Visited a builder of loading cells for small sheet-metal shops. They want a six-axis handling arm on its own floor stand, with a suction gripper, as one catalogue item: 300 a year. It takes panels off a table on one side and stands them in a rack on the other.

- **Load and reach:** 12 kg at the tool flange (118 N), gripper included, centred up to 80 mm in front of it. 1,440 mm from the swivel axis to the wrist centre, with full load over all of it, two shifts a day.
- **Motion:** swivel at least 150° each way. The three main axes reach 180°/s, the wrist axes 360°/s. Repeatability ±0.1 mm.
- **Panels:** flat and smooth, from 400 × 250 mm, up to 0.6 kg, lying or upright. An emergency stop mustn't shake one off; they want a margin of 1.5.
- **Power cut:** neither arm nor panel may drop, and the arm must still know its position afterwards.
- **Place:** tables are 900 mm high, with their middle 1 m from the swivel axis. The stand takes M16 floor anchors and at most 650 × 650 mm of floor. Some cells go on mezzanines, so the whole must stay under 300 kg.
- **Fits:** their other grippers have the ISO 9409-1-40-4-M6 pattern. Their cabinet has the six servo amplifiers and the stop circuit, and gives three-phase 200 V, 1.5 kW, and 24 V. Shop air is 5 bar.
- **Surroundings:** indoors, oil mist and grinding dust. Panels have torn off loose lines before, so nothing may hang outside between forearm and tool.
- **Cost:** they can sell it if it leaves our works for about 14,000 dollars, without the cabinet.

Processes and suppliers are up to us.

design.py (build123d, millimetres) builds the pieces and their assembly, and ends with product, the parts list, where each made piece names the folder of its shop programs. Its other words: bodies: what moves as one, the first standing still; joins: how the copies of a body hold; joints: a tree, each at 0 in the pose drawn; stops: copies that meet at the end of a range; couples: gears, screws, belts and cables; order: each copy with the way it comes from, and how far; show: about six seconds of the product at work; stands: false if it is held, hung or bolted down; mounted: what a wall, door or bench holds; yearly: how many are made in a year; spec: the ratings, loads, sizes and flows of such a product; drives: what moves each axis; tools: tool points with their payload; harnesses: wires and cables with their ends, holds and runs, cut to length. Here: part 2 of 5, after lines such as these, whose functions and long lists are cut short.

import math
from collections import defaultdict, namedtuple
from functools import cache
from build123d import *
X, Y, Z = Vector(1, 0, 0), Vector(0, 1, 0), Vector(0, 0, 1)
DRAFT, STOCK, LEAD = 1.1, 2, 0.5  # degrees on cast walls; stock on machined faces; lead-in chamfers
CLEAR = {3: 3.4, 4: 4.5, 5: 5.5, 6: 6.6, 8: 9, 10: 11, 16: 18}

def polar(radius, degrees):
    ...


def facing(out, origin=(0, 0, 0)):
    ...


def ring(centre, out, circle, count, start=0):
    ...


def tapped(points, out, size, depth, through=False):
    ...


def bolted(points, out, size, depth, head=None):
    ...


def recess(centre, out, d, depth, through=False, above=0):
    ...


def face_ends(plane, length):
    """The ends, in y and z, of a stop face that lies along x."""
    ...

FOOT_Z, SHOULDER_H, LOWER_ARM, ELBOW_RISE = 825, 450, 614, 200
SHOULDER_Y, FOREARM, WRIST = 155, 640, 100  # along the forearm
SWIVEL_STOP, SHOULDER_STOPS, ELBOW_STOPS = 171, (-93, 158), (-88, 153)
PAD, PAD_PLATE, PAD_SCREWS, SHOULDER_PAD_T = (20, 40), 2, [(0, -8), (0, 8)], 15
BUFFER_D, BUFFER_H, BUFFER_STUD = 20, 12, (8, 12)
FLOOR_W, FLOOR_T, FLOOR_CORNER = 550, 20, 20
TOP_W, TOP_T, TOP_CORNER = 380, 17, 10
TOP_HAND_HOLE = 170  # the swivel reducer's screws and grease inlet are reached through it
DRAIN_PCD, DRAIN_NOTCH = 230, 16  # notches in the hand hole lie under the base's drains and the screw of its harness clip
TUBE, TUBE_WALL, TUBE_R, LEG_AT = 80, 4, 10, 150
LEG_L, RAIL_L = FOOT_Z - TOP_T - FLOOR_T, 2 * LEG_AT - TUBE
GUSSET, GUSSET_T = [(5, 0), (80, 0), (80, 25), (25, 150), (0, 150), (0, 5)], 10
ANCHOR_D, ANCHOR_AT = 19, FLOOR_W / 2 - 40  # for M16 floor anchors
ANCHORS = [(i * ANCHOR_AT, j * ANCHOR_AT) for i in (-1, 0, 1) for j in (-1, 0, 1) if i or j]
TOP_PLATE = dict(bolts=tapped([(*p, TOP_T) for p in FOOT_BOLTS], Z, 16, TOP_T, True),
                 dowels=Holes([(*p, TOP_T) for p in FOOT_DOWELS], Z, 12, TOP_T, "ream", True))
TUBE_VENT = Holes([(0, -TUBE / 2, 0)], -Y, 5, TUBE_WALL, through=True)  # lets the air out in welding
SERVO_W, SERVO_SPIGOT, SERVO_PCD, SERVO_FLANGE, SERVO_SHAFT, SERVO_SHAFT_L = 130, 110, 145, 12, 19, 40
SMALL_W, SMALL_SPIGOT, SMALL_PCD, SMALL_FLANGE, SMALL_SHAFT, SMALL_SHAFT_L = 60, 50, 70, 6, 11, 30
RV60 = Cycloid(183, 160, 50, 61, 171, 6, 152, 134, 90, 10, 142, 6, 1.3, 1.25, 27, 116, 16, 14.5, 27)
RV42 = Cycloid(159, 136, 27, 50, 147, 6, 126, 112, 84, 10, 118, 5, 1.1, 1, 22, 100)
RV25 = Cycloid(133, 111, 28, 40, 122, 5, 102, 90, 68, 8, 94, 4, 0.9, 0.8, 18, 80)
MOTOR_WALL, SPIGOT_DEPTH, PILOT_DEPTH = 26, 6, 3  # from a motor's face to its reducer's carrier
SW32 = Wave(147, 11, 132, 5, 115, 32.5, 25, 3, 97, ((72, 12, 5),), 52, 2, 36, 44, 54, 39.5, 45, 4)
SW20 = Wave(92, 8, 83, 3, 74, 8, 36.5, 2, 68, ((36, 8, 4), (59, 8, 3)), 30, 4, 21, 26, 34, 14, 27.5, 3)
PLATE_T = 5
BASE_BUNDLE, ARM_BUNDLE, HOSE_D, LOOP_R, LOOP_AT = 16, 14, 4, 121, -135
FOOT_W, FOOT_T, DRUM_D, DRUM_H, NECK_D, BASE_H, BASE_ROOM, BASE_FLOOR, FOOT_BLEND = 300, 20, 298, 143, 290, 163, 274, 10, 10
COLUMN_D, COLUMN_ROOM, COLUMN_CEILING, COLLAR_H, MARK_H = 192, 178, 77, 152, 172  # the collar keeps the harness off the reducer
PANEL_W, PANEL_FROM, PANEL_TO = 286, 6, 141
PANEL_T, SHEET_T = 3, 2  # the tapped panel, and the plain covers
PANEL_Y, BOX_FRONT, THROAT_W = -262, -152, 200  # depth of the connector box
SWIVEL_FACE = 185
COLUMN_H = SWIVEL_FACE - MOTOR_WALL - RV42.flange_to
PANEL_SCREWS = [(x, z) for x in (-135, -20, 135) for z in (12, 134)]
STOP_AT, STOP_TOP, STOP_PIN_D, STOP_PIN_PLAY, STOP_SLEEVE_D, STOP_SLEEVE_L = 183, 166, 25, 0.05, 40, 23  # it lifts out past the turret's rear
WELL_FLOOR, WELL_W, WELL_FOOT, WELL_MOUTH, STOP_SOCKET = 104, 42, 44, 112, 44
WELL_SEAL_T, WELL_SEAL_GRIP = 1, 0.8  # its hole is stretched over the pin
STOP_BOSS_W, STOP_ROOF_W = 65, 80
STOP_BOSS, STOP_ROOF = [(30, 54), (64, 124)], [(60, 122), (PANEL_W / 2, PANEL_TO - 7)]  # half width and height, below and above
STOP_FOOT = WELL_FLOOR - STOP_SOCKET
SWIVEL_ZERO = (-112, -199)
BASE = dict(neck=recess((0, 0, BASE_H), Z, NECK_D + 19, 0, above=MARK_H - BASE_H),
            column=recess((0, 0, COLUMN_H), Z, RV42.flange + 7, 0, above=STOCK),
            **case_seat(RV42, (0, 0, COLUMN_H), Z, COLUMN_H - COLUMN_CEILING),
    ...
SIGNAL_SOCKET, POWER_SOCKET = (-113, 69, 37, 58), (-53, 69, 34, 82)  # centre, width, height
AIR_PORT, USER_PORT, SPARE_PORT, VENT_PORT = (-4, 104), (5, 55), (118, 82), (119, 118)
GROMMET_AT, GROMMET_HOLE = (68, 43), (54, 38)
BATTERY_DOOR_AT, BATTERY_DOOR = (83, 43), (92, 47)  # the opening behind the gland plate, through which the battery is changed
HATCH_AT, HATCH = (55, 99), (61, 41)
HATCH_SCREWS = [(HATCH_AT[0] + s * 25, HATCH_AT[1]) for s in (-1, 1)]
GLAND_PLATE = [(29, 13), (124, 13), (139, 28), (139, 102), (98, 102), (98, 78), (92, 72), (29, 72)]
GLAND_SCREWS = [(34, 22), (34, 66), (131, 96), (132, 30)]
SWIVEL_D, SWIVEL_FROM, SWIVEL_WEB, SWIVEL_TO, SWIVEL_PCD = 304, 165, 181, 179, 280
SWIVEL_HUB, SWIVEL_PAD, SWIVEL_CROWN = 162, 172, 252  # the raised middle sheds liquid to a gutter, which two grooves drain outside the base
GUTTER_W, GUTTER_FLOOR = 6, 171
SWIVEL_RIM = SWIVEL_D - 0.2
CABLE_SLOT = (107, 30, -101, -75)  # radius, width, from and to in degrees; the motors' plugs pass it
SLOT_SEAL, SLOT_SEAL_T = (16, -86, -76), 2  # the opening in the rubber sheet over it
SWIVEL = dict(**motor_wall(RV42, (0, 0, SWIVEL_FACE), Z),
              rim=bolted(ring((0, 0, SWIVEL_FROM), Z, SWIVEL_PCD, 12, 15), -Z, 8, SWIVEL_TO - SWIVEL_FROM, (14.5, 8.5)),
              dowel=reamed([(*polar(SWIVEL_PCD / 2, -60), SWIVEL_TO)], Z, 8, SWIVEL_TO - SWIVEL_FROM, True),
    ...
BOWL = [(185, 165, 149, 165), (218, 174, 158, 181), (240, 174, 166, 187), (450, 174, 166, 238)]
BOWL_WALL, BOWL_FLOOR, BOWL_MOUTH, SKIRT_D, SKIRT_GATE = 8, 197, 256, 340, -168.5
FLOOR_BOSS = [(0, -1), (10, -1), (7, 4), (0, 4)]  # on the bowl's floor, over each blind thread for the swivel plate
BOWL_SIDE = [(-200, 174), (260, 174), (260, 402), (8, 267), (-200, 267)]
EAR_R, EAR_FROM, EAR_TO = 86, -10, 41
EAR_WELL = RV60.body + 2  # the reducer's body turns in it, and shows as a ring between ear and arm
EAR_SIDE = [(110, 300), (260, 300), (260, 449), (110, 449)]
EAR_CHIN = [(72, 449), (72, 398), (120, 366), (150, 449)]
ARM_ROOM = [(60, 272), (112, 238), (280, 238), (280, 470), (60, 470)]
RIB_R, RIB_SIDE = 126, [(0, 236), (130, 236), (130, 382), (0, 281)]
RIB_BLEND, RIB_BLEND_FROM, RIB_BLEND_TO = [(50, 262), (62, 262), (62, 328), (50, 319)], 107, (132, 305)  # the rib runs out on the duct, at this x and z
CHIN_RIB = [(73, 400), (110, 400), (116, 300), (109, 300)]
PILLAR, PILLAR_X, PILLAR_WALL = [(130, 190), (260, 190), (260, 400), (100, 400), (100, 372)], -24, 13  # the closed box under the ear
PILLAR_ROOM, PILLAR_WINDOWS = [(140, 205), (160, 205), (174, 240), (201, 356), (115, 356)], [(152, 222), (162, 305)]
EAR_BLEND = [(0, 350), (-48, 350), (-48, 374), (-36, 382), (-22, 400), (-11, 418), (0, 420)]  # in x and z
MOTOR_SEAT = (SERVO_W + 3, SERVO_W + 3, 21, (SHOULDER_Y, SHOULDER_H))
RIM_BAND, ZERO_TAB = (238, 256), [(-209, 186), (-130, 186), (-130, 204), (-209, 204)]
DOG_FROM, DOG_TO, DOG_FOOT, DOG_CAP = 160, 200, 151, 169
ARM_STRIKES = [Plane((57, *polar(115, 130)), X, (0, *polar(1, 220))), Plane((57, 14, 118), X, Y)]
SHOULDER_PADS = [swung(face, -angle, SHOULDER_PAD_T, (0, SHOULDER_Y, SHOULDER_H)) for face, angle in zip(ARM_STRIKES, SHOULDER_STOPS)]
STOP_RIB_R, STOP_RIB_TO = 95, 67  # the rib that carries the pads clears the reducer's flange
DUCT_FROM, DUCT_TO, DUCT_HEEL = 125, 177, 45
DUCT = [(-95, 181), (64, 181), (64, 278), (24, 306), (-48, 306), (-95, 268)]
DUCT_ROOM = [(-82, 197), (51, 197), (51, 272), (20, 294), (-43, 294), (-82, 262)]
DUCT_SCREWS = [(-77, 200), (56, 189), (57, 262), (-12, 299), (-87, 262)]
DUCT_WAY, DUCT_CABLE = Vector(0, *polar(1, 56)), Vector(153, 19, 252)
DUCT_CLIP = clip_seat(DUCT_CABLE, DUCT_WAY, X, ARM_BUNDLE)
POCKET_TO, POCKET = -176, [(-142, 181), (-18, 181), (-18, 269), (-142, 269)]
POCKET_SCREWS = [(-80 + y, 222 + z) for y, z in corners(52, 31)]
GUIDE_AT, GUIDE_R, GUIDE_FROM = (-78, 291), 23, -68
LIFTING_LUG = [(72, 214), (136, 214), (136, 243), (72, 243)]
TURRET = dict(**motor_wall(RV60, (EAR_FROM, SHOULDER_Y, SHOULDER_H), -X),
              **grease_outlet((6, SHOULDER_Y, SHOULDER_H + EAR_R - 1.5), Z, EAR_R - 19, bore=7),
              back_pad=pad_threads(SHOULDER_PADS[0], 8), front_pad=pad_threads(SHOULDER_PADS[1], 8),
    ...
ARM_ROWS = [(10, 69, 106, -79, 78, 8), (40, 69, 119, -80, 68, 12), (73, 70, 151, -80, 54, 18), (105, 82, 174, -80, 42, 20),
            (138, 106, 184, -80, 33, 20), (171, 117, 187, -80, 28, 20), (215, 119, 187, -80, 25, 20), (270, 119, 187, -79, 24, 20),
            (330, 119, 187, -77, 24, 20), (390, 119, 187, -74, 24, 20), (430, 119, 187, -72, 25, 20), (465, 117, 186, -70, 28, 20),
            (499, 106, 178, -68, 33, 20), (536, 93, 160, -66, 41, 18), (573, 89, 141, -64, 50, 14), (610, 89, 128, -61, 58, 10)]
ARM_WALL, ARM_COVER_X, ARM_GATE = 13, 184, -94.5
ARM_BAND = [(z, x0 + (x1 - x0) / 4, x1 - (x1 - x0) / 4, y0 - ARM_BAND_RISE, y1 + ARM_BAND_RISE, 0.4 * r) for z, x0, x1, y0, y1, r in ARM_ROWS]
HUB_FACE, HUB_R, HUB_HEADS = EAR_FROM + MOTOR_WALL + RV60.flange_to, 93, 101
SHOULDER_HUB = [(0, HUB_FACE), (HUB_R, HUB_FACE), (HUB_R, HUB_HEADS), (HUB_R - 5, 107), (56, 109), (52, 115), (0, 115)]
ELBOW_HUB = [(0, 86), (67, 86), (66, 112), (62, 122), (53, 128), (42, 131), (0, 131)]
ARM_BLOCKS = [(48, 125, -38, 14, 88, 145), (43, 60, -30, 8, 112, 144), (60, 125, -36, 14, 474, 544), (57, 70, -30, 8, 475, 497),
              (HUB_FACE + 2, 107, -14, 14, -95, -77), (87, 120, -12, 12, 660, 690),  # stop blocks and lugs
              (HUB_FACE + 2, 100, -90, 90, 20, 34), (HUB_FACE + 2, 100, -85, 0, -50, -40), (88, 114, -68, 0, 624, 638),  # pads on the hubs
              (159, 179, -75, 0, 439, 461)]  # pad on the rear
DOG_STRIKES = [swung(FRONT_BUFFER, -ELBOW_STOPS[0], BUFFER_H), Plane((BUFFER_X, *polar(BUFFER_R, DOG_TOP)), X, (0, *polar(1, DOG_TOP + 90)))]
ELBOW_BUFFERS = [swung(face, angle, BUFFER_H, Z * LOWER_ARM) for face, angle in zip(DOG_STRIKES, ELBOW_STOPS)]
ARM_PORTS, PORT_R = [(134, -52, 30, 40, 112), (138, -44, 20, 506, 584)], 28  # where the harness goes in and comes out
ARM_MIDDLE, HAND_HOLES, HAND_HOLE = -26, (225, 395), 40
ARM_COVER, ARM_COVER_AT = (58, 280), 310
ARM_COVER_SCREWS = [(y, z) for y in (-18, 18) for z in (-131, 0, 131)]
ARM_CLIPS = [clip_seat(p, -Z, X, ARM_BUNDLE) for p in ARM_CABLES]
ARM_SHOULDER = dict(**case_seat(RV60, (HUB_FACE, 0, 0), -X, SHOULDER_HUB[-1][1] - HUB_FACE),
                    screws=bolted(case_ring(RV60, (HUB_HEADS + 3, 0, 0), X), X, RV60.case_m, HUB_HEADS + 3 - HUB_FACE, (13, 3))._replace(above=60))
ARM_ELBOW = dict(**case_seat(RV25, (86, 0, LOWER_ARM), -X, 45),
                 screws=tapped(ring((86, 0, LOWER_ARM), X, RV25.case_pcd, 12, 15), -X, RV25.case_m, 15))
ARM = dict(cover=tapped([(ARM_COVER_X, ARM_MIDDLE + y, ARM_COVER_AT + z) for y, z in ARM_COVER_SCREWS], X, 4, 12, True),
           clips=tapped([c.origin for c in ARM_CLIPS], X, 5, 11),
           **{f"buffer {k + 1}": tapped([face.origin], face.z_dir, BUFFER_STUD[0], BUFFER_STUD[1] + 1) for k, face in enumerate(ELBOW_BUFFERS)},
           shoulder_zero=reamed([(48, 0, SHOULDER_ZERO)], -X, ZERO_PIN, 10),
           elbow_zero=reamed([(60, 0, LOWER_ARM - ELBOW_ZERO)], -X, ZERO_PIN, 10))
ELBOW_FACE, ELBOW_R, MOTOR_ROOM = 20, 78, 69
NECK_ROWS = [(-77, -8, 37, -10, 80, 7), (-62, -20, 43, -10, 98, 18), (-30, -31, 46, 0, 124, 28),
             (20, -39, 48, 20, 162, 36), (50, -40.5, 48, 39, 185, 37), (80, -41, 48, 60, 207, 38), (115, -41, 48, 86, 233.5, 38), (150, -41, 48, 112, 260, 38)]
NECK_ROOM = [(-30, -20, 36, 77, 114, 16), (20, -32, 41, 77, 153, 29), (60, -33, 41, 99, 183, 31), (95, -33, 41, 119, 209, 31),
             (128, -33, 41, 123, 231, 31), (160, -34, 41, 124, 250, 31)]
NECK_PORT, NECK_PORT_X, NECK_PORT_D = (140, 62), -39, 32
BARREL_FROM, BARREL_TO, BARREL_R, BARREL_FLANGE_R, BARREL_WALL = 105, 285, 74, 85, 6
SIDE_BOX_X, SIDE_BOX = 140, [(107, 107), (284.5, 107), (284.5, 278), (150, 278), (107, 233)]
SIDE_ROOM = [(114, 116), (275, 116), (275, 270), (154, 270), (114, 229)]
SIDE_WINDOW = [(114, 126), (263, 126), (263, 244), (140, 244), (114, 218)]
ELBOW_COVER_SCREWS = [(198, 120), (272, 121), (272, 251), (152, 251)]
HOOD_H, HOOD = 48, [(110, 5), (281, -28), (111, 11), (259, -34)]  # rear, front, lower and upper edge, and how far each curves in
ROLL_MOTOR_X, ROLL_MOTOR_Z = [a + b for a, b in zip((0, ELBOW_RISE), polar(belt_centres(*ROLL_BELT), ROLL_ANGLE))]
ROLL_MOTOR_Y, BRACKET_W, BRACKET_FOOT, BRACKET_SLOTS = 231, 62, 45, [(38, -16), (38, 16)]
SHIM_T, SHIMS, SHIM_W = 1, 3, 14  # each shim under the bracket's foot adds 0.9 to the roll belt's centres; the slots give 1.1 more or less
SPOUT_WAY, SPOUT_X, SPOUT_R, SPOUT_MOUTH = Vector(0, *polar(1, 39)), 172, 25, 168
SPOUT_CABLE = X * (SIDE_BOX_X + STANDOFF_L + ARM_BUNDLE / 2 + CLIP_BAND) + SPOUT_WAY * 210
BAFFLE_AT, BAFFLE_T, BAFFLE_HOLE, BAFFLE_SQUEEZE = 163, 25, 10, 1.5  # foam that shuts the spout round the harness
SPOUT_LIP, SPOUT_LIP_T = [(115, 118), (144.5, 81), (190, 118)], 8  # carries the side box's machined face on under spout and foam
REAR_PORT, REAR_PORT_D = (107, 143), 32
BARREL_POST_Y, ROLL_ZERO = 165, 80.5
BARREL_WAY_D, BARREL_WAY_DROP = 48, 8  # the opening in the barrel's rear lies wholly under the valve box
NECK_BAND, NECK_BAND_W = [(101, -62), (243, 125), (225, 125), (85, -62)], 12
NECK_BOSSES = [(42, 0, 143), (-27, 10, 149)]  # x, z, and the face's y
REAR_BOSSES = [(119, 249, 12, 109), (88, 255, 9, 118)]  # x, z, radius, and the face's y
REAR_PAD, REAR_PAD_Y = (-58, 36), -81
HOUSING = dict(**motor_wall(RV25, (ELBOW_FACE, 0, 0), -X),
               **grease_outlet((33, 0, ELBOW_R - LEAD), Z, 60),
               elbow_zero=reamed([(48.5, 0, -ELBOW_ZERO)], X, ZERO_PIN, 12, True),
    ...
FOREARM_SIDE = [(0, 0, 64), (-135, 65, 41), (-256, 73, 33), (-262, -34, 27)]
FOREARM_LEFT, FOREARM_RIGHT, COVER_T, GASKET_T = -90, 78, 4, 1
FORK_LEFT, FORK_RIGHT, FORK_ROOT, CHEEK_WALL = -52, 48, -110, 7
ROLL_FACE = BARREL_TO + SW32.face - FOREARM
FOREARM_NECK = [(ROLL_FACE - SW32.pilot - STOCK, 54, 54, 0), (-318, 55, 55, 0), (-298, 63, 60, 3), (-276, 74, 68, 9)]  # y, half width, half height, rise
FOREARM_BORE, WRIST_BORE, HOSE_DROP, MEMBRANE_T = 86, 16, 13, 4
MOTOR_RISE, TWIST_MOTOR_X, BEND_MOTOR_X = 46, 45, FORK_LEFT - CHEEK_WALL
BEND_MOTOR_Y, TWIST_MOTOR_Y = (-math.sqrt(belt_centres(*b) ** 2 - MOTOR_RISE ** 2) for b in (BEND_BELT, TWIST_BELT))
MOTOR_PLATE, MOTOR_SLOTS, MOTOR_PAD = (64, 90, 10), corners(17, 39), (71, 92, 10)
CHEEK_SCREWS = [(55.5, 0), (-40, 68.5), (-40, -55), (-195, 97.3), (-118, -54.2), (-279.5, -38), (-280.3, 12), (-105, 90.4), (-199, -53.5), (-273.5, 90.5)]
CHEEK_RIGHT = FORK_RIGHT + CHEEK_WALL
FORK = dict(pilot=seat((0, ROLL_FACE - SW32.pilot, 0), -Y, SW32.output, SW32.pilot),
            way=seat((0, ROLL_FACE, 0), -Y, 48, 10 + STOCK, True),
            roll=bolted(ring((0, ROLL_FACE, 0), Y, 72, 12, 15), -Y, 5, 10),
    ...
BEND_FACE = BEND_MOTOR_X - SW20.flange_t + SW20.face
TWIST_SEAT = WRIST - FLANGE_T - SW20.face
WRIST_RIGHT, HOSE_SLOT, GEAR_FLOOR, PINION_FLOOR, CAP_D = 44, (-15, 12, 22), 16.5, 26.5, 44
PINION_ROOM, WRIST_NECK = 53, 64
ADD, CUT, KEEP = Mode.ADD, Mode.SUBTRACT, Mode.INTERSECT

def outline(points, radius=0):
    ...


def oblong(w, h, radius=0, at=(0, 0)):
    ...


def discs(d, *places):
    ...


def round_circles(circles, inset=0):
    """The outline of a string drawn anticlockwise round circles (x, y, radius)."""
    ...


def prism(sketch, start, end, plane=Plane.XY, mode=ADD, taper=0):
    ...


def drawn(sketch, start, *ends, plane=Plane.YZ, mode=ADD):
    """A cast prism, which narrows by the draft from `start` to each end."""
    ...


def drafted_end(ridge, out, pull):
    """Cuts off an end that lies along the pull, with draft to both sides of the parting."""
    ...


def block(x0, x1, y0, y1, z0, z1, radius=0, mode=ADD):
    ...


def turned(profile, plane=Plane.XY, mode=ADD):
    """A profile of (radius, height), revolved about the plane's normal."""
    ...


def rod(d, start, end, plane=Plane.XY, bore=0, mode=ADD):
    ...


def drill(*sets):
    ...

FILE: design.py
def far_side(holes):
    """The same through holes, seen from their other end."""
    return holes._replace(points=[Vector(p) - holes.out * holes.depth for p in holes.points], out=-holes.out, head=None, above=0)


def limb(rows, pull, wall=0, mode=ADD):
    """A loft through rounded sections (z, x0, x1, y0, y1, radius), widest where the mould parts across `pull`."""
    slope, sections = math.tan(math.radians(2.5)), []
    for k, (z, x0, x1, y0, y1, r) in enumerate(rows):
        a, b = rows[max(k - 1, 0)], rows[min(k + 1, len(rows) - 1)]
        x0, x1 = x0 + wall * math.hypot(1, (b[1] - a[1]) / (b[0] - a[0])), x1 - wall * math.hypot(1, (b[2] - a[2]) / (b[0] - a[0]))
        (p0, p1), (q0, q1) = ((x0, x1), (y0 + wall, y1 - wall))[::1 if pull == X else -1]
        points = [(p0, q0 - p0 * slope), (0, q0), (p1, q0 + p1 * slope), (p1, q1 - p1 * slope), (0, q1), (p0, q1 + p0 * slope)]
        with BuildSketch(Plane.XY.offset(z)) as section:
            add(outline(points if pull == X else [p[::-1] for p in points]))
            fillet([v for v in section.vertices() if abs(Vector(v).dot(pull)) > 1], max(r - wall, 4))
        sections.append(section.sketch.face())
    loft(sections, mode=mode)


def flange_up(edge, out, length, height, t):
    """A flange bent up from a sheet that lies on z = 0; its outer face passes through `edge` and looks along `out`."""
    with BuildSketch() as section:
        with Locations((-2 * t, 2 * t)):
            Circle(2 * t)
            Circle(t, mode=CUT)
            Rectangle(2 * t, 2 * t, align=(Align.MIN, Align.MAX), mode=KEEP)
        add(outline([(-t, 2 * t), (0, 2 * t), (0, height), (-t, height)]))
    prism(section.sketch, -length / 2, length / 2, Plane(edge, out, out.cross(Z)))


def tooth_flank(module, teeth, backlash):
    """Radius and half angle of an involute tooth of 20 degrees, at its root, its base or root, its middle and its tip."""
    pitch, involute = module * teeth / 2, lambda a: math.tan(a) - a
    base, root, tip = pitch * math.cos(math.radians(20)), pitch - 1.25 * module, pitch + module
    half = lambda r: math.degrees((math.pi * module / 2 - backlash) / (2 * pitch) + involute(math.radians(20)) - involute(math.acos(min(base / r, 1))))
    return [(r, half(r)) for r in (root, max(base, root), pitch, tip)]


def spur_gear(module, teeth, backlash=0.08):
    root, *flank = tooth_flank(module, teeth, backlash)
    with BuildSketch() as sketch:
        with BuildLine():
            for k in range(teeth):
                at = 360 * k / teeth
                for side in (-1, 1):
                    ThreePointArc(*[polar(r, at + side * a) for r, a in flank])
                    if root != flank[0]:
                        Line(polar(root[0], at + side * root[1]), polar(flank[0][0], at + side * root[1]))
                Line(*[polar(flank[2][0], at + side * flank[2][1]) for side in (-1, 1)])
                Line(polar(root[0], at + root[1]), polar(root[0], at + 360 / teeth - root[1]))
        make_face()
    return sketch.sketch


def flat_piece(sketch, thickness, *holes):
    with BuildPart() as plate:
        prism(sketch, 0, thickness)
        drill(*holes)
    return plate.part


def turned_piece(profile, *holes):
    with BuildPart() as piece:
        turned(profile)
        drill(*holes)
    return piece.part


# ================================================================ Pedestal

def cropped_square(width, corner, d, places):
    with BuildSketch() as sketch:
        Rectangle(width, width)
        chamfer(sketch.vertices(), corner)
        add(discs(d, *places), mode=CUT)
    return sketch.sketch


def floor_plate_flat():
    return cropped_square(FLOOR_W, FLOOR_CORNER, ANCHOR_D, ANCHORS)


def top_plate_flat():
    with BuildSketch() as sketch:
        add(cropped_square(TOP_W, TOP_CORNER, TOP_HAND_HOLE, [(0, 0)]))
        for turn in (0, 90, LOOP_AT):
            SlotCenterToCenter(DRAIN_PCD, DRAIN_NOTCH, turn, mode=CUT)
    return sketch.sketch


def make_floor_plate():
    return flat_piece(floor_plate_flat(), FLOOR_T)


def make_top_plate():
    return flat_piece(top_plate_flat(), TOP_T, *TOP_PLATE.values())


def make_gusset():
    return flat_piece(outline(GUSSET), GUSSET_T)


def square_tube(length):
    with BuildPart() as tube:
        with BuildSketch():
            RectangleRounded(TUBE, TUBE, TUBE_R)
            RectangleRounded(TUBE - 2 * TUBE_WALL, TUBE - 2 * TUBE_WALL, TUBE_R - TUBE_WALL, mode=CUT)
        extrude(amount=length / 2, both=True)
        drill(TUBE_VENT)
    return tube.part


def make_leg():
    return square_tube(LEG_L)


def make_rail():
    return square_tube(RAIL_L)


# ================================================================ Base
# Each casting is its skin less its rooms, which sand cores form; seats and holes are then machined.

@cache
def base_skin():
    low, lean = -STOCK, math.tan(math.radians(DRAFT))
    with BuildSketch(Plane.XZ) as over_foot:  # the drum blends into the foot's corners
        add(outline([(DRUM_D / 2 - 1, FOOT_T), (FOOT_W, FOOT_T), (FOOT_W, DRUM_H), (DRUM_D / 2 - 1, DRUM_H)], FOOT_BLEND))
    with BuildPart() as skin:
        drawn(oblong(FOOT_W + 1, FOOT_W + 1, 17), low, FOOT_T + FOOT_BLEND, plane=Plane.XY)
        revolve(over_foot.sketch, Axis.Z, mode=CUT)
        turned([(0, 0), (DRUM_D / 2 + 0.4, 0), (DRUM_D / 2, FOOT_T), (DRUM_D / 2 - lean * (DRUM_H - FOOT_T), DRUM_H),
                (NECK_D / 2, DRUM_H + 1), (NECK_D / 2 - 0.6, MARK_H), (0, MARK_H)])
        drawn(oblong(PANEL_W + 2, 24, 2, (0, -FOOT_W / 2 - 2)), low, FOOT_T - 2, plane=Plane.XY)
        drawn(oblong(THROAT_W, 120, 10, (0, -130)), low, PANEL_TO, plane=Plane.XY)
        drawn(oblong(PANEL_W + 5, BOX_FRONT - PANEL_Y + 10, 5, (0, (BOX_FRONT + PANEL_Y - 10) / 2)), low, PANEL_TO, plane=Plane.XY)
        for z, length, width in ((WELL_FLOOR, WELL_FOOT, WELL_W - 3), (PANEL_TO, WELL_MOUTH, WELL_W + 1)):
            with BuildSketch(Plane.XY.offset(z)):
                add(oblong(length, width, 10, (0, -STOP_AT)))
        loft(mode=CUT)
        drawn(oblong(38, 14, 4, (-118, SWIVEL_ZERO[1])), PANEL_TO - 2, MARK_H, plane=Plane.XY)  # zero mark
        drawn(oblong(62, 20, 3, (0, FOOT_W / 2 - 6)), low, FOOT_T + 3, plane=Plane.XY)  # pad at the foot's front
    return skin.part


@cache
def base_rooms():
    with BuildPart() as rooms:
        rod(BASE_ROOM, BASE_FLOOR, MARK_H + 20)
        fillet(rooms.edges().sort_by(Axis.Z)[0], 14)
        block(-THROAT_W / 2 + 10, THROAT_W / 2 - 10, -180, -60, BASE_FLOOR, PANEL_TO - 8)
        block(-PANEL_W / 2 + 7, PANEL_W / 2 - 7, PANEL_Y + 13, BOX_FRONT - 9, BASE_FLOOR, PANEL_TO - 8, 5)
        prism(oblong(PANEL_W - 18, 109, 9, (0, 73)), -PANEL_Y - 14, -PANEL_Y + 5, Plane.XZ)
        block(-PANEL_W / 2 - 12, PANEL_W / 2 + 12, PANEL_Y - 30, PANEL_Y - STOCK, -STOCK, PANEL_TO + 10)
        turned([(0, 0), (COLUMN_D / 2 + 2, 0), (COLUMN_D / 2 + 2, BASE_FLOOR), (COLUMN_D / 2, BASE_FLOOR + 3), (COLUMN_D / 2, COLLAR_H),
                (COLUMN_ROOM / 2 + 1, COLLAR_H), (COLUMN_ROOM / 2, COLUMN_H + STOCK), (60, COLUMN_H + STOCK), (59, 92), (0, 92)], mode=CUT)
        rod(COLUMN_ROOM, -25, COLUMN_CEILING)
        for half, width in ((STOP_ROOF, STOP_ROOF_W), (STOP_BOSS, STOP_BOSS_W)):
            prism(outline([(s * x, z) for s in (1, -1) for x, z in half[::s]]), STOP_AT - width / 2, STOP_AT + width / 2, Plane.XZ, CUT)
    return rooms.part


def make_base():
    with BuildPart() as base:
        add(base_skin())
        add(base_rooms(), mode=CUT)
        split(bisect_by=Plane.XY)
        split(bisect_by=facing(Y, (0, PANEL_Y, 0)))
        drill(*BASE.values())
    return base.part


def stop_pin_profile():
    r, length = (STOP_PIN_D - STOP_PIN_PLAY) / 2, STOP_TOP - STOP_FOOT
    return [(0, 0), (r - 1, 0), (r, 1), (r, length - 1), (r - 1, length), (0, length)]


def make_stop_pin():
    return turned_piece(stop_pin_profile())


def well_seal_flat():
    """Keeps dirt out of the stop's well, and tears when the pin bends."""
    return oblong(WELL_MOUTH + 16, WELL_W + 16, 16) - discs(STOP_PIN_D - WELL_SEAL_GRIP)


def make_well_seal():
    return flat_piece(well_seal_flat(), WELL_SEAL_T)


def socket_screws(socket):
    x, z, _, height = socket
    return [(x, z + s * (height / 2 + 4.5)) for s in (-1, 1)]


PANEL_THREADS = tapped([(*p, PANEL_T) for p in HATCH_SCREWS + GLAND_SCREWS + socket_screws(SIGNAL_SOCKET) + socket_screws(POWER_SOCKET)], Z, 3, PANEL_T, True)


def panel_flat():
    with BuildSketch() as sketch:
        add(oblong(PANEL_W, PANEL_TO - PANEL_FROM, 3, (0, (PANEL_FROM + PANEL_TO) / 2)))
        for x, z, w, h in (SIGNAL_SOCKET, POWER_SOCKET):
            add(oblong(w - 10, h - 6, 2, (x, z)), mode=CUT)
        add(oblong(HATCH[0] - 21, HATCH[1] - 12, 3, HATCH_AT), mode=CUT)
        with Locations(BATTERY_DOOR_AT):
            SlotOverall(*BATTERY_DOOR, mode=CUT)
        for d, places in ((CLEAR[4], PANEL_SCREWS), (20.2, [AIR_PORT]), (28.2, [USER_PORT]), (26, [SPARE_PORT]), (14, [VENT_PORT])):
            add(discs(d, *places), mode=CUT)
    return sketch.sketch


def gland_plate_flat():
    with BuildSketch() as sketch:
        add(outline(GLAND_PLATE, 2))
        with Locations(GROMMET_AT):
            SlotOverall(*GROMMET_HOLE, mode=CUT)
        add(discs(20, SPARE_PORT), mode=CUT)
        add(discs(CLEAR[3], *GLAND_SCREWS), mode=CUT)
    return sketch.sketch


def hatch_flat():
    return oblong(*HATCH, 4, HATCH_AT) - discs(CLEAR[3], *HATCH_SCREWS)


def make_connector_panel():
    return flat_piece(panel_flat(), PANEL_T, PANEL_THREADS)


def make_gland_plate():
    return flat_piece(gland_plate_flat(), SHEET_T)


def make_hatch():
    return flat_piece(hatch_flat(), SHEET_T)


# ================================================================ Turret

def swivel_profile():
    face, carrier, rim = SWIVEL_FACE, SWIVEL_FACE - MOTOR_WALL, SWIVEL_RIM / 2
    spigot, pilot, low = SERVO_SPIGOT / 2, RV42.carrier / 2, carrier - PILOT_DEPTH
    return [(18, carrier), (pilot, carrier), (pilot, low + LEAD), (pilot + LEAD, low), (SWIVEL_HUB / 2, low), (SWIVEL_HUB / 2, SWIVEL_FROM),
            (rim, SWIVEL_FROM), (rim, SWIVEL_TO - LEAD), (rim - LEAD, SWIVEL_TO), (SWIVEL_CROWN / 2, SWIVEL_TO), (SWIVEL_CROWN / 2, SWIVEL_WEB), (SWIVEL_PAD / 2, SWIVEL_WEB),
            (SWIVEL_PAD / 2, face), (spigot + LEAD, face), (spigot, face - LEAD), (spigot, face - SPIGOT_DEPTH), (18, face - SPIGOT_DEPTH)]


def arc_slot(radius, width, start, end):
    with BuildSketch() as sketch:
        SlotArc(Edge.make_circle(radius, start_angle=start, end_angle=end), width)
    return sketch.sketch


def make_swivel_plate():
    with BuildPart() as plate:
        turned(swivel_profile())
        prism(arc_slot(*CABLE_SLOT), SWIVEL_FROM, SWIVEL_WEB, mode=CUT)
        with BuildSketch(Plane.XY.offset(GUTTER_FLOOR)):
            with PolarLocations(SWIVEL_D / 2, 2):
                SlotCenterToCenter(SWIVEL_D - SWIVEL_CROWN, GUTTER_W)
        extrude(amount=SWIVEL_WEB - GUTTER_FLOOR, mode=CUT)
        drill(*(SWIVEL[k] for k in ("carrier", "motor", "rim", "dowel", "clip", "posts", "riser", "passage")))
        drill(SWIVEL["outlet"])
    return plate.part


def slot_seal_flat():
    """Laps the cable slot, and is slit to its edge so that it goes round the harness."""
    radius, width, start, end = CABLE_SLOT
    with BuildSketch() as sketch:
        add(arc_slot(radius, width + 8, start - 2, end + 2))
        add(arc_slot(radius, *SLOT_SEAL), mode=CUT)
        with PolarLocations(radius + width / 2, 1, sum(SLOT_SEAL[1:]) / 2):
            Rectangle(width, 0.4, mode=CUT)
    return sketch.sketch


def make_slot_seal():
    return flat_piece(slot_seal_flat(), SLOT_SEAL_T)


def bowl(wall=0):
    sections = []
    for z, half, rear, front in BOWL:
        arcs = [Edge.make_spline([(s * (half - wall) * math.cos(a), s * (reach - wall) * math.sin(a), z) for a in (k * math.pi / 12 for k in range(13))],
                                 [Y * s, Y * -s], parameters=list(range(13))) for s, reach in ((1, front), (-1, rear))]
        sections.append(Face(Wire(arcs)))
    loft(sections, ruled=True)


def turret_ear(mode):
    drawn(discs(2 * EAR_R, (SHOULDER_Y, SHOULDER_H)), 0, EAR_FROM - STOCK, EAR_TO, mode=mode)
    drawn(outline(EAR_CHIN, 4), 0, EAR_FROM + 1, EAR_TO, mode=mode)
    drawn(outline(CHIN_RIB), 0, -8, 8, mode=mode)


def duct_outline(points, radius, heel):
    """The first corner, low at the rear, is the rounded heel."""
    with BuildSketch() as sketch:
        add(outline(points))
        first, *others = sketch.vertices().sort_by_distance((*points[0], 0))
        fillet(others, radius)
        fillet(sketch.vertices().sort_by_distance(first)[0], heel)
    return sketch.sketch


def turret_ducts(mode):
    drawn(duct_outline(DUCT, 6, DUCT_HEEL), DUCT_FROM, DUCT_TO + STOCK, mode=mode)
    drawn(round_circles([(*GUIDE_AT, GUIDE_R), (GUIDE_AT[0] - 17, 266, 6), (GUIDE_AT[0] + 17, 266, 6)]), GUIDE_FROM, POCKET_TO + 1, mode=mode)


def shoulder_stop(mode):
    """A rib under the reducer, with a pad's seat at each end."""
    (rear_out, rear_in), (front_in, front_out) = (face_ends(face, PAD[1] + 2) for face in SHOULDER_PADS)
    *top, bottom = [(SHOULDER_Y + y, SHOULDER_H + z) for y, z in (polar(STOP_RIB_R, -118), polar(STOP_RIB_R, -102), polar(130, -105))]
    prism(outline([rear_out, rear_in, *top, front_in, front_out, bottom]), EAR_TO - 2, STOP_RIB_TO, Plane.YZ, mode)


def swivel_dog():
    """Its flanks meet the stop's sleeve squarely at both ends of the swivel; a cap and a spur of the skirt carry it."""
    short = math.radians(180 - SWIVEL_STOP)
    half = lambda y: y * math.tan(short) - STOP_SLEEVE_D / 2 / math.cos(short)
    prism(outline([(s * half(y), y) for s in (-1, 1) for y in (DOG_FROM, DOG_TO)[::s]], 1), DOG_FOOT, DOG_CAP + 1)
    block(-21, 21, DOG_FROM - 5, DOG_TO + 1, DOG_CAP, 180, 3)
    prism(outline([(-80, 140), (80, 140), (23, DOG_TO + 2), (-23, DOG_TO + 2)], 4), 176, 189)


@cache
def turret_skin():
    with BuildPart() as side:
        drawn(outline(BOWL_SIDE), 0, -190, 190)
        drawn(outline(EAR_SIDE), 0, EAR_FROM + 1, EAR_TO + 5)
        drawn(outline(PILLAR), 0, PILLAR_X, EAR_TO + 5)
        prism(outline(EAR_BLEND), -260, -190, Plane.XZ)
        drawn(outline(ARM_ROOM, 12), 191, EAR_TO, mode=CUT)
    with BuildPart() as rib:
        drawn(outline(RIB_SIDE), 20, 140)
        rod(2 * RIB_R, 200, 400, mode=KEEP)
    with BuildPart() as blend:
        drawn(outline(RIB_BLEND), RIB_BLEND_FROM, RIB_BLEND_TO[0])
        split(bisect_by=Plane((RIB_BLEND_TO[0], 0, RIB_BLEND_TO[1]), z_dir=-X - Z))
    with BuildPart() as skin:
        bowl()
        turned([(0, 170), (SKIRT_D / 2, 170), (SKIRT_D / 2, 186), (SKIRT_D / 2 - 24, 192), (0, 192)])
        add(side.part, mode=KEEP)
        add([rib.part, blend.part])
        turret_ear(ADD)
        turret_ducts(ADD)
        drawn(outline(POCKET, 8), 0, POCKET_TO - STOCK)
        prism(round_circles([(SHOULDER_Y, SHOULDER_H + 103, 10), (SHOULDER_Y, SHOULDER_H + 70, 18)]), 24, 39, Plane.YZ)  # zero lug
        drawn(outline(LIFTING_LUG, 10), 0, -175, 176)
        drawn(outline(ZERO_TAB, 3), -70, -124)
        drawn(oblong(11, 27, 2, (-140, 251)), -75, POCKET_TO + 1)  # pad on the pocket's rear
        with BuildSketch(Plane.XY.offset(RIM_BAND[0])):  # band round the bowl's rear
            Ellipse(BOWL[2][1] + 1, BOWL[2][2] + 3)
            add(oblong(240, 80, 0, (28, -135)), mode=KEEP)
            Ellipse(BOWL[2][1] - 4, BOWL[2][2] - 4, mode=CUT)
        extrude(amount=RIM_BAND[1] - RIM_BAND[0])
        shoulder_stop(ADD)
        outlet = TURRET["outlet"].points[0]
        prism(oblong(16, 40, 0, (outlet.X, outlet.Y)), outlet.Z, outlet.Z + 3, mode=CUT)  # flat for the drill
        swivel_dog()
    return skin.part

@cache
def turret_rooms():
    with BuildPart() as rooms:
        bowl(BOWL_WALL)
        prism(outline([(y - BOWL_WALL + 2, z - BOWL_WALL) for y, z in ARM_ROOM], 18), EAR_TO - 12, 200, Plane.YZ, CUT)
        rod(2 * (RIB_R - BOWL_WALL), BOWL_FLOOR, 400)
        prism(outline([(-200, BOWL_FLOOR), (260, BOWL_FLOOR), (260, 440), (0, 322), (-200, 322)]), -200, 200, Plane.YZ, KEEP)
        prism(outline(PILLAR), PILLAR_X, EAR_TO, Plane.YZ, CUT)
        prism(outline(PILLAR_ROOM, 8), PILLAR_X + PILLAR_WALL, EAR_TO - PILLAR_WALL, Plane.YZ)
        prism(discs(24, *PILLAR_WINDOWS), PILLAR_X - 5, 0, Plane.YZ)
        shoulder_stop(CUT)
        rod(2 * (STOP_RIB_R + 5), EAR_TO, STOP_RIB_TO, facing(X, (0, SHOULDER_Y, SHOULDER_H)), mode=CUT)  # the bowl's core ends under the rib
        turret_ear(CUT)
        prism(oblong(*MOTOR_SEAT), -70, EAR_FROM - STOCK, Plane.YZ)
        turret_ducts(CUT)
        rod(BOWL_MOUTH, 150, BOWL_FLOOR + 1)
        prism(duct_outline(DUCT_ROOM, 8, DUCT_HEEL - 13), 100, 205, Plane.YZ)
        prism(oblong(70, 30, 8, (18, 0)), 15, 62, Plane(DUCT_CABLE, X, DUCT_WAY))  # the harness is laid into this notch
        boss = DUCT_CLIP.origin
        prism(round_circles([(boss.Y, boss.Z, 8), (58, boss.Z - 8, 10)]), boss.X - 10, boss.X, Plane.YZ, CUT)
        prism(oblong(90, 48, 8, (-80, 222)), -205, -90, Plane.YZ)
        prism(discs(30, GUIDE_AT), POCKET_TO + 9, GUIDE_FROM + 5, Plane.YZ)
        rod(EAR_WELL - 4 * STOCK, EAR_FROM + MOTOR_WALL + PILOT_DEPTH + STOCK, EAR_TO + 15, facing(X, (0, SHOULDER_Y, SHOULDER_H)))
        for p in TURRET["rim"].points:
            turned(FLOOR_BOSS, facing(Z, (p.X, p.Y, BOWL_FLOOR)), CUT)
    return rooms.part


def make_turret():
    with BuildPart() as turret:
        add(turret_skin())
        add(turret_rooms(), mode=CUT)
        split(bisect_by=facing(-X, (DUCT_TO, 0, 0)))
        split(bisect_by=facing(X, (POCKET_TO, 0, 0)))
        block(-40, 40, SKIRT_GATE - 10, SKIRT_GATE, 165, 188, mode=CUT)
        prism(oblong(*MOTOR_SEAT), EAR_FROM - STOCK, EAR_FROM, Plane.YZ, CUT)
        drill(*TURRET.values())
    return turret.part


def duct_cover_flat():
    return duct_outline(DUCT, 6, DUCT_HEEL) - discs(CLEAR[4], *DUCT_SCREWS)


def pocket_cover_flat():
    return oblong(117, 75, 6, (-80, 222)) - discs(CLEAR[4], *POCKET_SCREWS)


def make_duct_cover():
    return flat_piece(duct_cover_flat(), SHEET_T)


def make_pocket_cover():
    return flat_piece(pocket_cover_flat(), SHEET_T)


# ================================================================ Lower arm

def cast_hub(profile):
    (_, face), (radius, _), *shell, (_, back) = profile
    with BuildPart() as hub:
        turned([(0, face - 5), (radius, face - 5), *shell[:-1], (shell[-1][0] - 3, back + 2), (shell[-1][0] - 6, back + 4), (0, back + 4)], facing(X))
        drafted_end(X * (face - 2 * STOCK), -X, Y)
        drafted_end(X * (back + STOCK + 1), X, Y)
    return hub.part


def stop_horn(side, x0, x1):
    """A horn behind a hub, from its outline in y and z."""
    with BuildPart() as horn:
        prism(outline(side, 2), x0 - 1, x1 + 1, Plane.YZ)
        for x, inward in ((x0, X), (x1, -X)):
            split(bisect_by=Plane(X * x, z_dir=inward + Y * math.tan(math.radians(DRAFT))))
    return horn.part


@cache
def lower_arm_skin():
    with BuildPart() as skin:
        limb(ARM_ROWS, Y)
        limb(ARM_BAND, Y)
        add([cast_hub(SHOULDER_HUB), Pos(0, 0, LOWER_ARM) * cast_hub(ELBOW_HUB)])
        for x0, x1, y0, y1, z0, z1 in ARM_BLOCKS:
            drawn(outline([(x0, z0), (x1, z0), (x1, z1), (x0, z1)], 2), 0, *[-y for y in (y0, y1) if y], plane=Plane.XZ)
        add(stop_horn([*sorted(face_ends(ARM_STRIKES[0], PAD[1] + 6)), (0, 55), (0, 142), (-30, 140), (-87, 120)], 49.5, 108))
        rib = [(0, -25), (0, -87), (-30, -85), polar(90.5, 235), polar(90.5, 218)]
        add(stop_horn([*sorted(face_ends(ELBOW_BUFFERS[1], BUFFER_D + 2)), *[(y, LOWER_ARM + z) for y, z in rib]], 59, 104))
    return skin.part


@cache
def lower_arm_rooms():
    with BuildPart() as rooms:
        limb(ARM_ROWS[2:-1], Y, ARM_WALL)
        rod(2 * HUB_R + 14, 50, 112, facing(X), mode=CUT)
        rod(146, 70, 126, facing(X, (0, 0, LOWER_ARM)), mode=CUT)
        block(120, 160, -70, 60, 548, 600, mode=CUT)
        rod(RV60.bore - 6, 35, 99, facing(X))
        rod(RV25.bore - 6, 55, 117, facing(X, (0, 0, LOWER_ARM)))
        rod(2 * HUB_R + 3, 35, HUB_FACE - 2 * STOCK, facing(X))  # the reducers' room inside the horns
        rod(139, 55, 82, facing(X, (0, 0, LOWER_ARM)))
        for x, y0, y1, z0, z1 in ARM_PORTS:
            prism(outline([(y0, z0), (y1, z0), (y1, z1), (y0, z1)], PORT_R), x, 215, Plane.YZ)
        for z in HAND_HOLES:
            prism(discs(HAND_HOLE, (ARM_MIDDLE, z)), 165, 200, Plane.YZ)
            block(ARM_COVER_X + 1, 215, ARM_MIDDLE - 26, 12, z - 40, z + 40)
        for clip in ARM_CLIPS:
            turned([(0, 0), (7, 0), (11, -20), (0, -20)], clip, CUT)
    return rooms.part


def make_lower_arm():
    with BuildPart() as arm:
        add(lower_arm_skin())
        add(lower_arm_rooms(), mode=CUT)
        split(bisect_by=Plane.XY.offset(ARM_GATE))
        drill(*HUB_FACES)
        prism(oblong(ARM_COVER[0] + 2, ARM_COVER[1] + 2, 11, (ARM_MIDDLE, ARM_COVER_AT)), ARM_COVER_X, 195, Plane.YZ, CUT)
        drill(*ARM_SHOULDER.values(), *ARM_ELBOW.values(), *ARM.values())
    return arm.part


HUB_FACES = [recess((HUB_FACE, 0, 0), -X, 2 * HUB_R + 1, 0, above=5), recess((86, 0, LOWER_ARM), -X, 137, 0, above=5),
             recess((115, 0, 0), X, 80, 0, above=8), recess((131, 0, LOWER_ARM), X, 80, 0, above=12)]


def arm_cover_flat():
    return oblong(*ARM_COVER, 10) - discs(CLEAR[4], *ARM_COVER_SCREWS)


def make_arm_cover():
    return flat_piece(arm_cover_flat(), SHEET_T)


# ================================================================ Elbow housing

ROLL_AXIS = facing(Y, (0, 0, ELBOW_RISE))


def barrel(wall):
    """The barrel's outline, with its domed rear."""
    rear, r = (BARREL_FROM + 10 if wall else BARREL_FROM - STOCK), BARREL_R - wall
    front = [(r, BARREL_TO - 21), (0, BARREL_TO - 21)] if wall else [
        (r, BARREL_TO - 26), (BARREL_FLANGE_R, BARREL_TO - 19), (BARREL_FLANGE_R, BARREL_TO + 5), (0, BARREL_TO + 5)]
    with BuildSketch() as section:
        with BuildLine():
            RadiusArc((r - 28, rear), (r, rear + 32), -40)
            Polyline((r, rear + 32), *front, (0, rear if wall else rear - 1), (r - 28, rear))
        make_face()
    revolve(Plane.XY.offset(ELBOW_RISE) * section.sketch, Axis(ROLL_AXIS.origin, Y))


@cache
def elbow_housing_skin():
    back = ELBOW_FACE + MOTOR_WALL + PILOT_DEPTH
    with BuildPart() as skin:
        limb(NECK_ROWS, X)
        turned([(0, ELBOW_FACE - STOCK), (ELBOW_R, ELBOW_FACE - STOCK), (ELBOW_R, back - 10), (ELBOW_R - 8, back), (0, back)], facing(X))
        prism(discs(22, *[polar(SERVO_PCD / 2, 45 + 90 * k) for k in range(4)]), ELBOW_FACE - STOCK, back - 4, Plane.YZ)
        prism(round_circles([(0, -101, 10), (0, -45, 28)]), 37, back - 0.5, Plane.YZ)  # zero lug
        (low_in, low_out), (top_in, top_out) = (sorted(face_ends(face, BUFFER_D + 1)) for face in DOG_STRIKES)
        prism(outline([low_in, low_out, (114, low_out[1] + 1), (114, top_out[1]), top_out, top_in], 1), back - 6, 84, Plane.YZ)  # dog of the elbow's stops
        prism(outline([(REAR_PAD_Y, REAR_PAD[0]), (-40, REAR_PAD[0]), (-40, REAR_PAD[1]), (REAR_PAD_Y, REAR_PAD[1])], 2), 22, 38, Plane.YZ)
        for x, z, y in NECK_BOSSES:
            turned([(0, 110), (9, 110), (9, y - 3), (6, y), (0, y)], facing(Y, (x, 0, z)))
        drawn(outline(NECK_BAND), 0, NECK_BAND_W)
        barrel(0)
        drafted_end(Y * (BARREL_TO + 2 * STOCK), Y, X)
        drawn(outline(SIDE_BOX, 12), 0, SIDE_BOX_X + STOCK)
        drawn(outline(SPOUT_LIP, 2), SIDE_BOX_X - SPOUT_LIP_T, SIDE_BOX_X + STOCK)
        for x, z, r, y in REAR_BOSSES:
            turned([(0, y), (r - 1, y), (r, y + 1), (r, 150), (0, 150)], facing(Y, (x, 0, z)))
        post = HOUSING["post"]
        turned([(0, 0), (9, 0), (14, -15), (0, -15)], facing(-X, post.points[0]))
    return skin.part


@cache
def elbow_housing_rooms():
    with BuildPart() as rooms:
        prism(outline(SIDE_ROOM, 6), 9, SIDE_BOX_X - 10, Plane.YZ)
        rod(2 * BARREL_R + 2, BARREL_TO - 21, BARREL_TO, ROLL_AXIS, mode=CUT)
        barrel(BARREL_WALL)
        limb(NECK_ROOM, X)
        prism(outline(SIDE_WINDOW, 6), 100, SIDE_BOX_X + 30, Plane.YZ)
        rod(SW32.body - 2 * STOCK, BARREL_TO - 30, BARREL_TO + 30, ROLL_AXIS)
        rod(BARREL_WAY_D, BARREL_FROM - 25, BARREL_FROM + 20, facing(Y, Z * (ELBOW_RISE - BARREL_WAY_DROP)))
        prism(discs(NECK_PORT_D, NECK_PORT), -60, 0, Plane.YZ)
        prism(discs(REAR_PORT_D, REAR_PORT), -125, -100, Plane.XZ)
        post = HOUSING["post"]
        turned([(0, 0), (12, 0), (8, -post.depth), (0, -post.depth)], facing(-X, post.points[0]), CUT)
        prism(oblong(2 * MOTOR_ROOM, 2 * MOTOR_ROOM, 12), -60, ELBOW_FACE - STOCK, Plane.YZ)
        prism(outline([(0, 83), (BARREL_FROM + 1, 83), (BARREL_FROM + 1, 148), (0, 148)], 4), -60, 65, Plane.YZ)  # room for the valve box
    return rooms.part


def make_elbow_housing():
    with BuildPart() as housing:
        add(elbow_housing_skin())
        add(elbow_housing_rooms(), mode=CUT)
        split(bisect_by=facing(-X, (SIDE_BOX_X, 0, 0)))
        split(bisect_by=facing(-Y, (0, BARREL_TO, 0)))
        prism(oblong(SERVO_W + 3, SERVO_W + 3, 11), 0, ELBOW_FACE, Plane.YZ, CUT)
        drill(*HOUSING.values())
    return housing.part


def elbow_cover_body(wall=0):
    """The hood over the side box, and the spout that leads the harness toward the elbow's axis."""
    lean, foot, r, hood, spout = math.tan(math.radians(2)), SIDE_BOX_X, SPOUT_R - wall, [], []
    for angle in range(0, 81, 16):
        rise = (HOOD_H - wall) * math.sin(math.radians(angle)) / math.sin(math.radians(80))
        y0, y1, z0, z1 = (edge + math.copysign(wall + lean * rise, drop) + drop * (1 - math.cos(math.radians(angle))) for edge, drop in HOOD)
        hood.append(Plane.YZ.offset(foot + rise) * outline([(y0, z0), (y1, z0), (y1, z1), (y0 + 27 - wall / 2, z1), (y0, z1 - 29 + wall / 2)], 11 - wall))
    for along, crown in ((SPOUT_MOUTH - 5, SPOUT_X), (222, SPOUT_X), (262, SPOUT_X - 14)):
        with BuildSketch(Plane(SPOUT_WAY * along, X, SPOUT_WAY)) as section:
            with BuildLine():
                arch = CenterArc((crown, 0), r, -88, 176)
                Polyline(arch @ 1, *[(foot, s * (r + lean * (crown - foot))) for s in (1, -1)], arch @ 0)
            make_face()
        spout.append(section.sketch)
    with BuildPart() as body:
        loft(spout, ruled=True)
        split(bisect_by=Plane(X * SPOUT_X + SPOUT_WAY * (SPOUT_MOUTH - wall), z_dir=SPOUT_WAY - X * lean))
        loft(hood)
        drawn(outline([(101 + wall, 182 + wall), (132, 182 + wall), (132, 229 - wall), (101 + wall, 229 - wall)], 5 - wall), foot, foot + HOOD_H - 1 - wall)
    return body.part


ELBOW_COVER_HOLES = bolted([(SIDE_BOX_X + 4, *p) for p in ELBOW_COVER_SCREWS], X, 4, 4)


def screw_wells():
    with BuildPart() as wells:
        for p in ELBOW_COVER_HOLES.points:
            turned([(0, 0), (4, 0), (5, 50), (0, 50)], facing(X, p))
    return wells.part


def make_elbow_cover():
    with BuildPart() as room:
        add(elbow_cover_body(3))
        # A wall across the rear bump makes the sealing rim run unbroken on the side box's face
        drawn(oblong(4.4, 48, 0, (HOOD[0][0] + 1.7, 205.5)), SIDE_BOX_X + HOOD_H - 3, SIDE_BOX_X - 1, mode=CUT)
        for p in ELBOW_COVER_HOLES.points:
            turned([(0, -5), (6.8, -5), (7.9, 50), (0, 50)], facing(X, p), CUT)
    with BuildPart() as cover:
        add(elbow_cover_body())
        drawn(oblong(3, 37, 0, (102.5, 205.5)), SIDE_BOX_X, 93)  # wing over the side box's rear
        add([room.part, screw_wells()], mode=CUT)
        drill(ELBOW_COVER_HOLES)
    return cover.part


def spout_baffle_flat():
    """A little larger than the spout, and slit to its crown so that the harness can be pressed in."""
    r = SPOUT_R - 3 + BAFFLE_SQUEEZE
    with BuildSketch() as sketch:
        add(outline([(SIDE_BOX_X, -r), (SPOUT_X, -r), (SPOUT_X, r), (SIDE_BOX_X, r)]))
        add(discs(2 * r, (SPOUT_X, 0)))
        add(discs(BAFFLE_HOLE, (SPOUT_CABLE.X, 0)), mode=CUT)
        add(oblong(2 * r, 0.4, 0, (SPOUT_CABLE.X + r, 0)), mode=CUT)
    return sketch.sketch


def make_spout_baffle():
    return flat_piece(spout_baffle_flat(), BAFFLE_T)


MOTOR_THREADS = tapped(ring((0, 0, PLATE_T), Z, SMALL_PCD, 4, 45), Z, 5, PLATE_T, True)
BRACKET_REACH = SIDE_BOX_X + SHIMS * SHIM_T + PLATE_T - ROLL_MOTOR_X
BRACKET_SLOT = (12, CLEAR[5])


def make_roll_motor_bracket():
    with BuildPart() as bracket:
        block(-BRACKET_W / 2, BRACKET_REACH - 2 * PLATE_T, -BRACKET_W / 2, BRACKET_W / 2, 0, PLATE_T)
        flange_up((BRACKET_REACH, 0, 0), X, BRACKET_W, BRACKET_FOOT, PLATE_T)
        Hole(SMALL_SPIGOT / 2 + 0.15)
        with BuildSketch(Plane.YZ.offset(BRACKET_REACH)):  # fine setting of the belt, between two shims
            with Locations(*[(across, up) for up, across in BRACKET_SLOTS]):
                SlotOverall(*BRACKET_SLOT)
        extrude(amount=-PLATE_T, mode=CUT)
        drill(MOTOR_THREADS)
    return bracket.part


def belt_shim_flat():
    """It lies under the bracket's foot, captive on its two screws."""
    with BuildSketch() as sketch:
        RectangleRounded(SHIM_W, BRACKET_W, 1)
        with Locations(*[(0, z) for _, z in BRACKET_SLOTS]):
            Circle(CLEAR[5] / 2, mode=CUT)
    return sketch.sketch


def make_belt_shim():
    return flat_piece(belt_shim_flat(), SHIM_T)


# ================================================================ Forearm and wrist

@cache
def forearm_skin():
    with BuildPart() as skin:
        drawn(round_circles(FOREARM_SIDE), 0, FOREARM_LEFT - STOCK, FOREARM_RIGHT + STOCK)
        for y, a, b, rise in FOREARM_NECK:
            with BuildSketch(facing(Y, (0, y, rise))):
                Ellipse(a, b)
        loft()
        pocket = round_circles(FOREARM_SIDE, 8)
        drawn(pocket, FOREARM_LEFT - STOCK, BEND_MOTOR_X - STOCK, mode=CUT)  # belt rooms
        drawn(pocket, FOREARM_RIGHT + STOCK, CHEEK_RIGHT + STOCK, mode=CUT)
        drawn(round_circles([(-128, 82, 12), (-186, 82, 12), (-186, 9, 12), (-128, 9, 12)]), CHEEK_RIGHT + STOCK, TWIST_MOTOR_X + STOCK, mode=CUT)
        for p in CHEEK_SCREWS:
            turned([(0, 0), (5.5, 0), (6.3, -36), (0, -36)], facing(-X, (FOREARM_LEFT - STOCK, *p)))
            turned([(0, 0), (5.5, 0), (6.1, -26), (0, -26)], facing(X, (FOREARM_RIGHT + STOCK, *p)))
    return skin.part


@cache
def forearm_rooms():
    with BuildPart() as rooms:
        prism(round_circles(FOREARM_SIDE, 7), FORK_LEFT, FORK_RIGHT + 2, Plane.YZ)
        block(-60, 60, FORK_ROOT - 6, 80, -80, 120, mode=CUT)
        block(TWIST_MOTOR_X - CHEEK_WALL, 60, -204, FORK_ROOT, -9, 120, mode=CUT)
        prism(oblong(67, 63, 4, (BEND_MOTOR_Y, MOTOR_RISE)), FOREARM_LEFT - 20, 44, Plane.YZ)
        prism(oblong(67, 63, 4, (TWIST_MOTOR_Y, MOTOR_RISE)), FOREARM_LEFT - 20, FOREARM_RIGHT + 20, Plane.YZ)
        prism(oblong(116, 42, 12, (-190, -28)), FOREARM_LEFT - 20, FOREARM_RIGHT + 20, Plane.YZ)  # hand holes at the motors' plugs
        rod(FOREARM_BORE, ROLL_FACE + 10 + STOCK, -270, facing(Y))
        rod(12, -290, -274, facing(Y, Z * ROLL_ZERO), mode=CUT)  # boss of the zero hole
        rod(FOREARM_BORE, FORK_ROOT - 12, FORK_ROOT + 10, facing(Y))
        rod(FOREARM_BORE - 5, -210, FORK_ROOT, facing(Y))  # the roll screws go in this way
        block(FORK_LEFT, FORK_RIGHT, FORK_ROOT, 90, -85, 125, 4)
        rod(130, FOREARM_NECK[0][0] - 20, FOREARM_NECK[0][0] + 0.2, facing(Y))
        rod(30, ROLL_FACE - 15, ROLL_FACE + 15, facing(Y))
    return rooms.part


def make_forearm():
    with BuildPart() as forearm:
        add(forearm_skin())
        add(forearm_rooms(), mode=CUT)
        block(FOREARM_LEFT, FOREARM_RIGHT, ROLL_FACE - SW32.pilot, 80, -80, 120, mode=KEEP)
        prism(oblong(*MOTOR_PAD, (BEND_MOTOR_Y, MOTOR_RISE)), BEND_MOTOR_X, FOREARM_LEFT, Plane.YZ, CUT)
        prism(oblong(*MOTOR_PAD, (TWIST_MOTOR_Y, MOTOR_RISE)), TWIST_MOTOR_X, FOREARM_RIGHT, Plane.YZ, CUT)
        drill(*FORK.values())
    return forearm.part


def cheek_cover_flat():
    return round_circles(FOREARM_SIDE, 2) - discs(CLEAR[4], *CHEEK_SCREWS)


def make_cheek_cover():
    return flat_piece(cheek_cover_flat(), COVER_T)


def cheek_gasket_flat():
    with BuildSketch() as sketch:
        add(cheek_cover_flat())
        add(round_circles(FOREARM_SIDE, 8) - discs(11, *CHEEK_SCREWS), mode=CUT)
    return sketch.sketch


def make_cheek_gasket():
    return flat_piece(cheek_gasket_flat(), GASKET_T)


def motor_plate_flat():
    with BuildSketch() as sketch:
        RectangleRounded(*MOTOR_PLATE)
        Circle(SMALL_SPIGOT / 2 + 0.15, mode=CUT)
        with Locations(*MOTOR_SLOTS):  # the belt is tightened along these slots
            SlotOverall(10, CLEAR[4], mode=CUT)
    return sketch.sketch


def make_motor_plate():
    return flat_piece(motor_plate_flat(), PLATE_T, MOTOR_THREADS)


@cache
def wrist_body_skin():
    left, right, front = BEND_FACE - SW20.pilot - 3, WRIST_RIGHT + 3, TWIST_SEAT + 3
    with BuildPart() as skin:
        turned([(0, left - 1), (38, left - 1), (39, 0), (45, 12), (45, right + 1), (0, right + 1)], facing(X))
        drafted_end(X * left, -X, Z)
        drafted_end(X * right, X, Z)
        turned([(0, 10), (WRIST_NECK / 2, 10), (WRIST_NECK / 2 + 0.5, 31), (40, 38.5), (46, 39.5), (46, front + 1), (0, front + 1)], facing(Y))
        drafted_end(Y * front, Y, Z)
    return skin.part


@cache
def wrist_body_rooms():
    with BuildPart() as rooms:
        block(HOSE_SLOT[0], HOSE_SLOT[1], -65, HOSE_SLOT[2], -60, 60, 1)
        rod(68, GEAR_FLOOR + 3, WRIST_RIGHT + 25, facing(X))
        rod(48, 29.5, TWIST_SEAT + 25, facing(Y))
    return rooms.part


WRIST_FACES = [recess((BEND_FACE - SW20.pilot, 0, 0), -X, 77, 0, above=8), recess((WRIST_RIGHT, 0, 0), X, 96, 0, above=4),
               recess((0, TWIST_SEAT, 0), Y, 96, 0, above=4)]
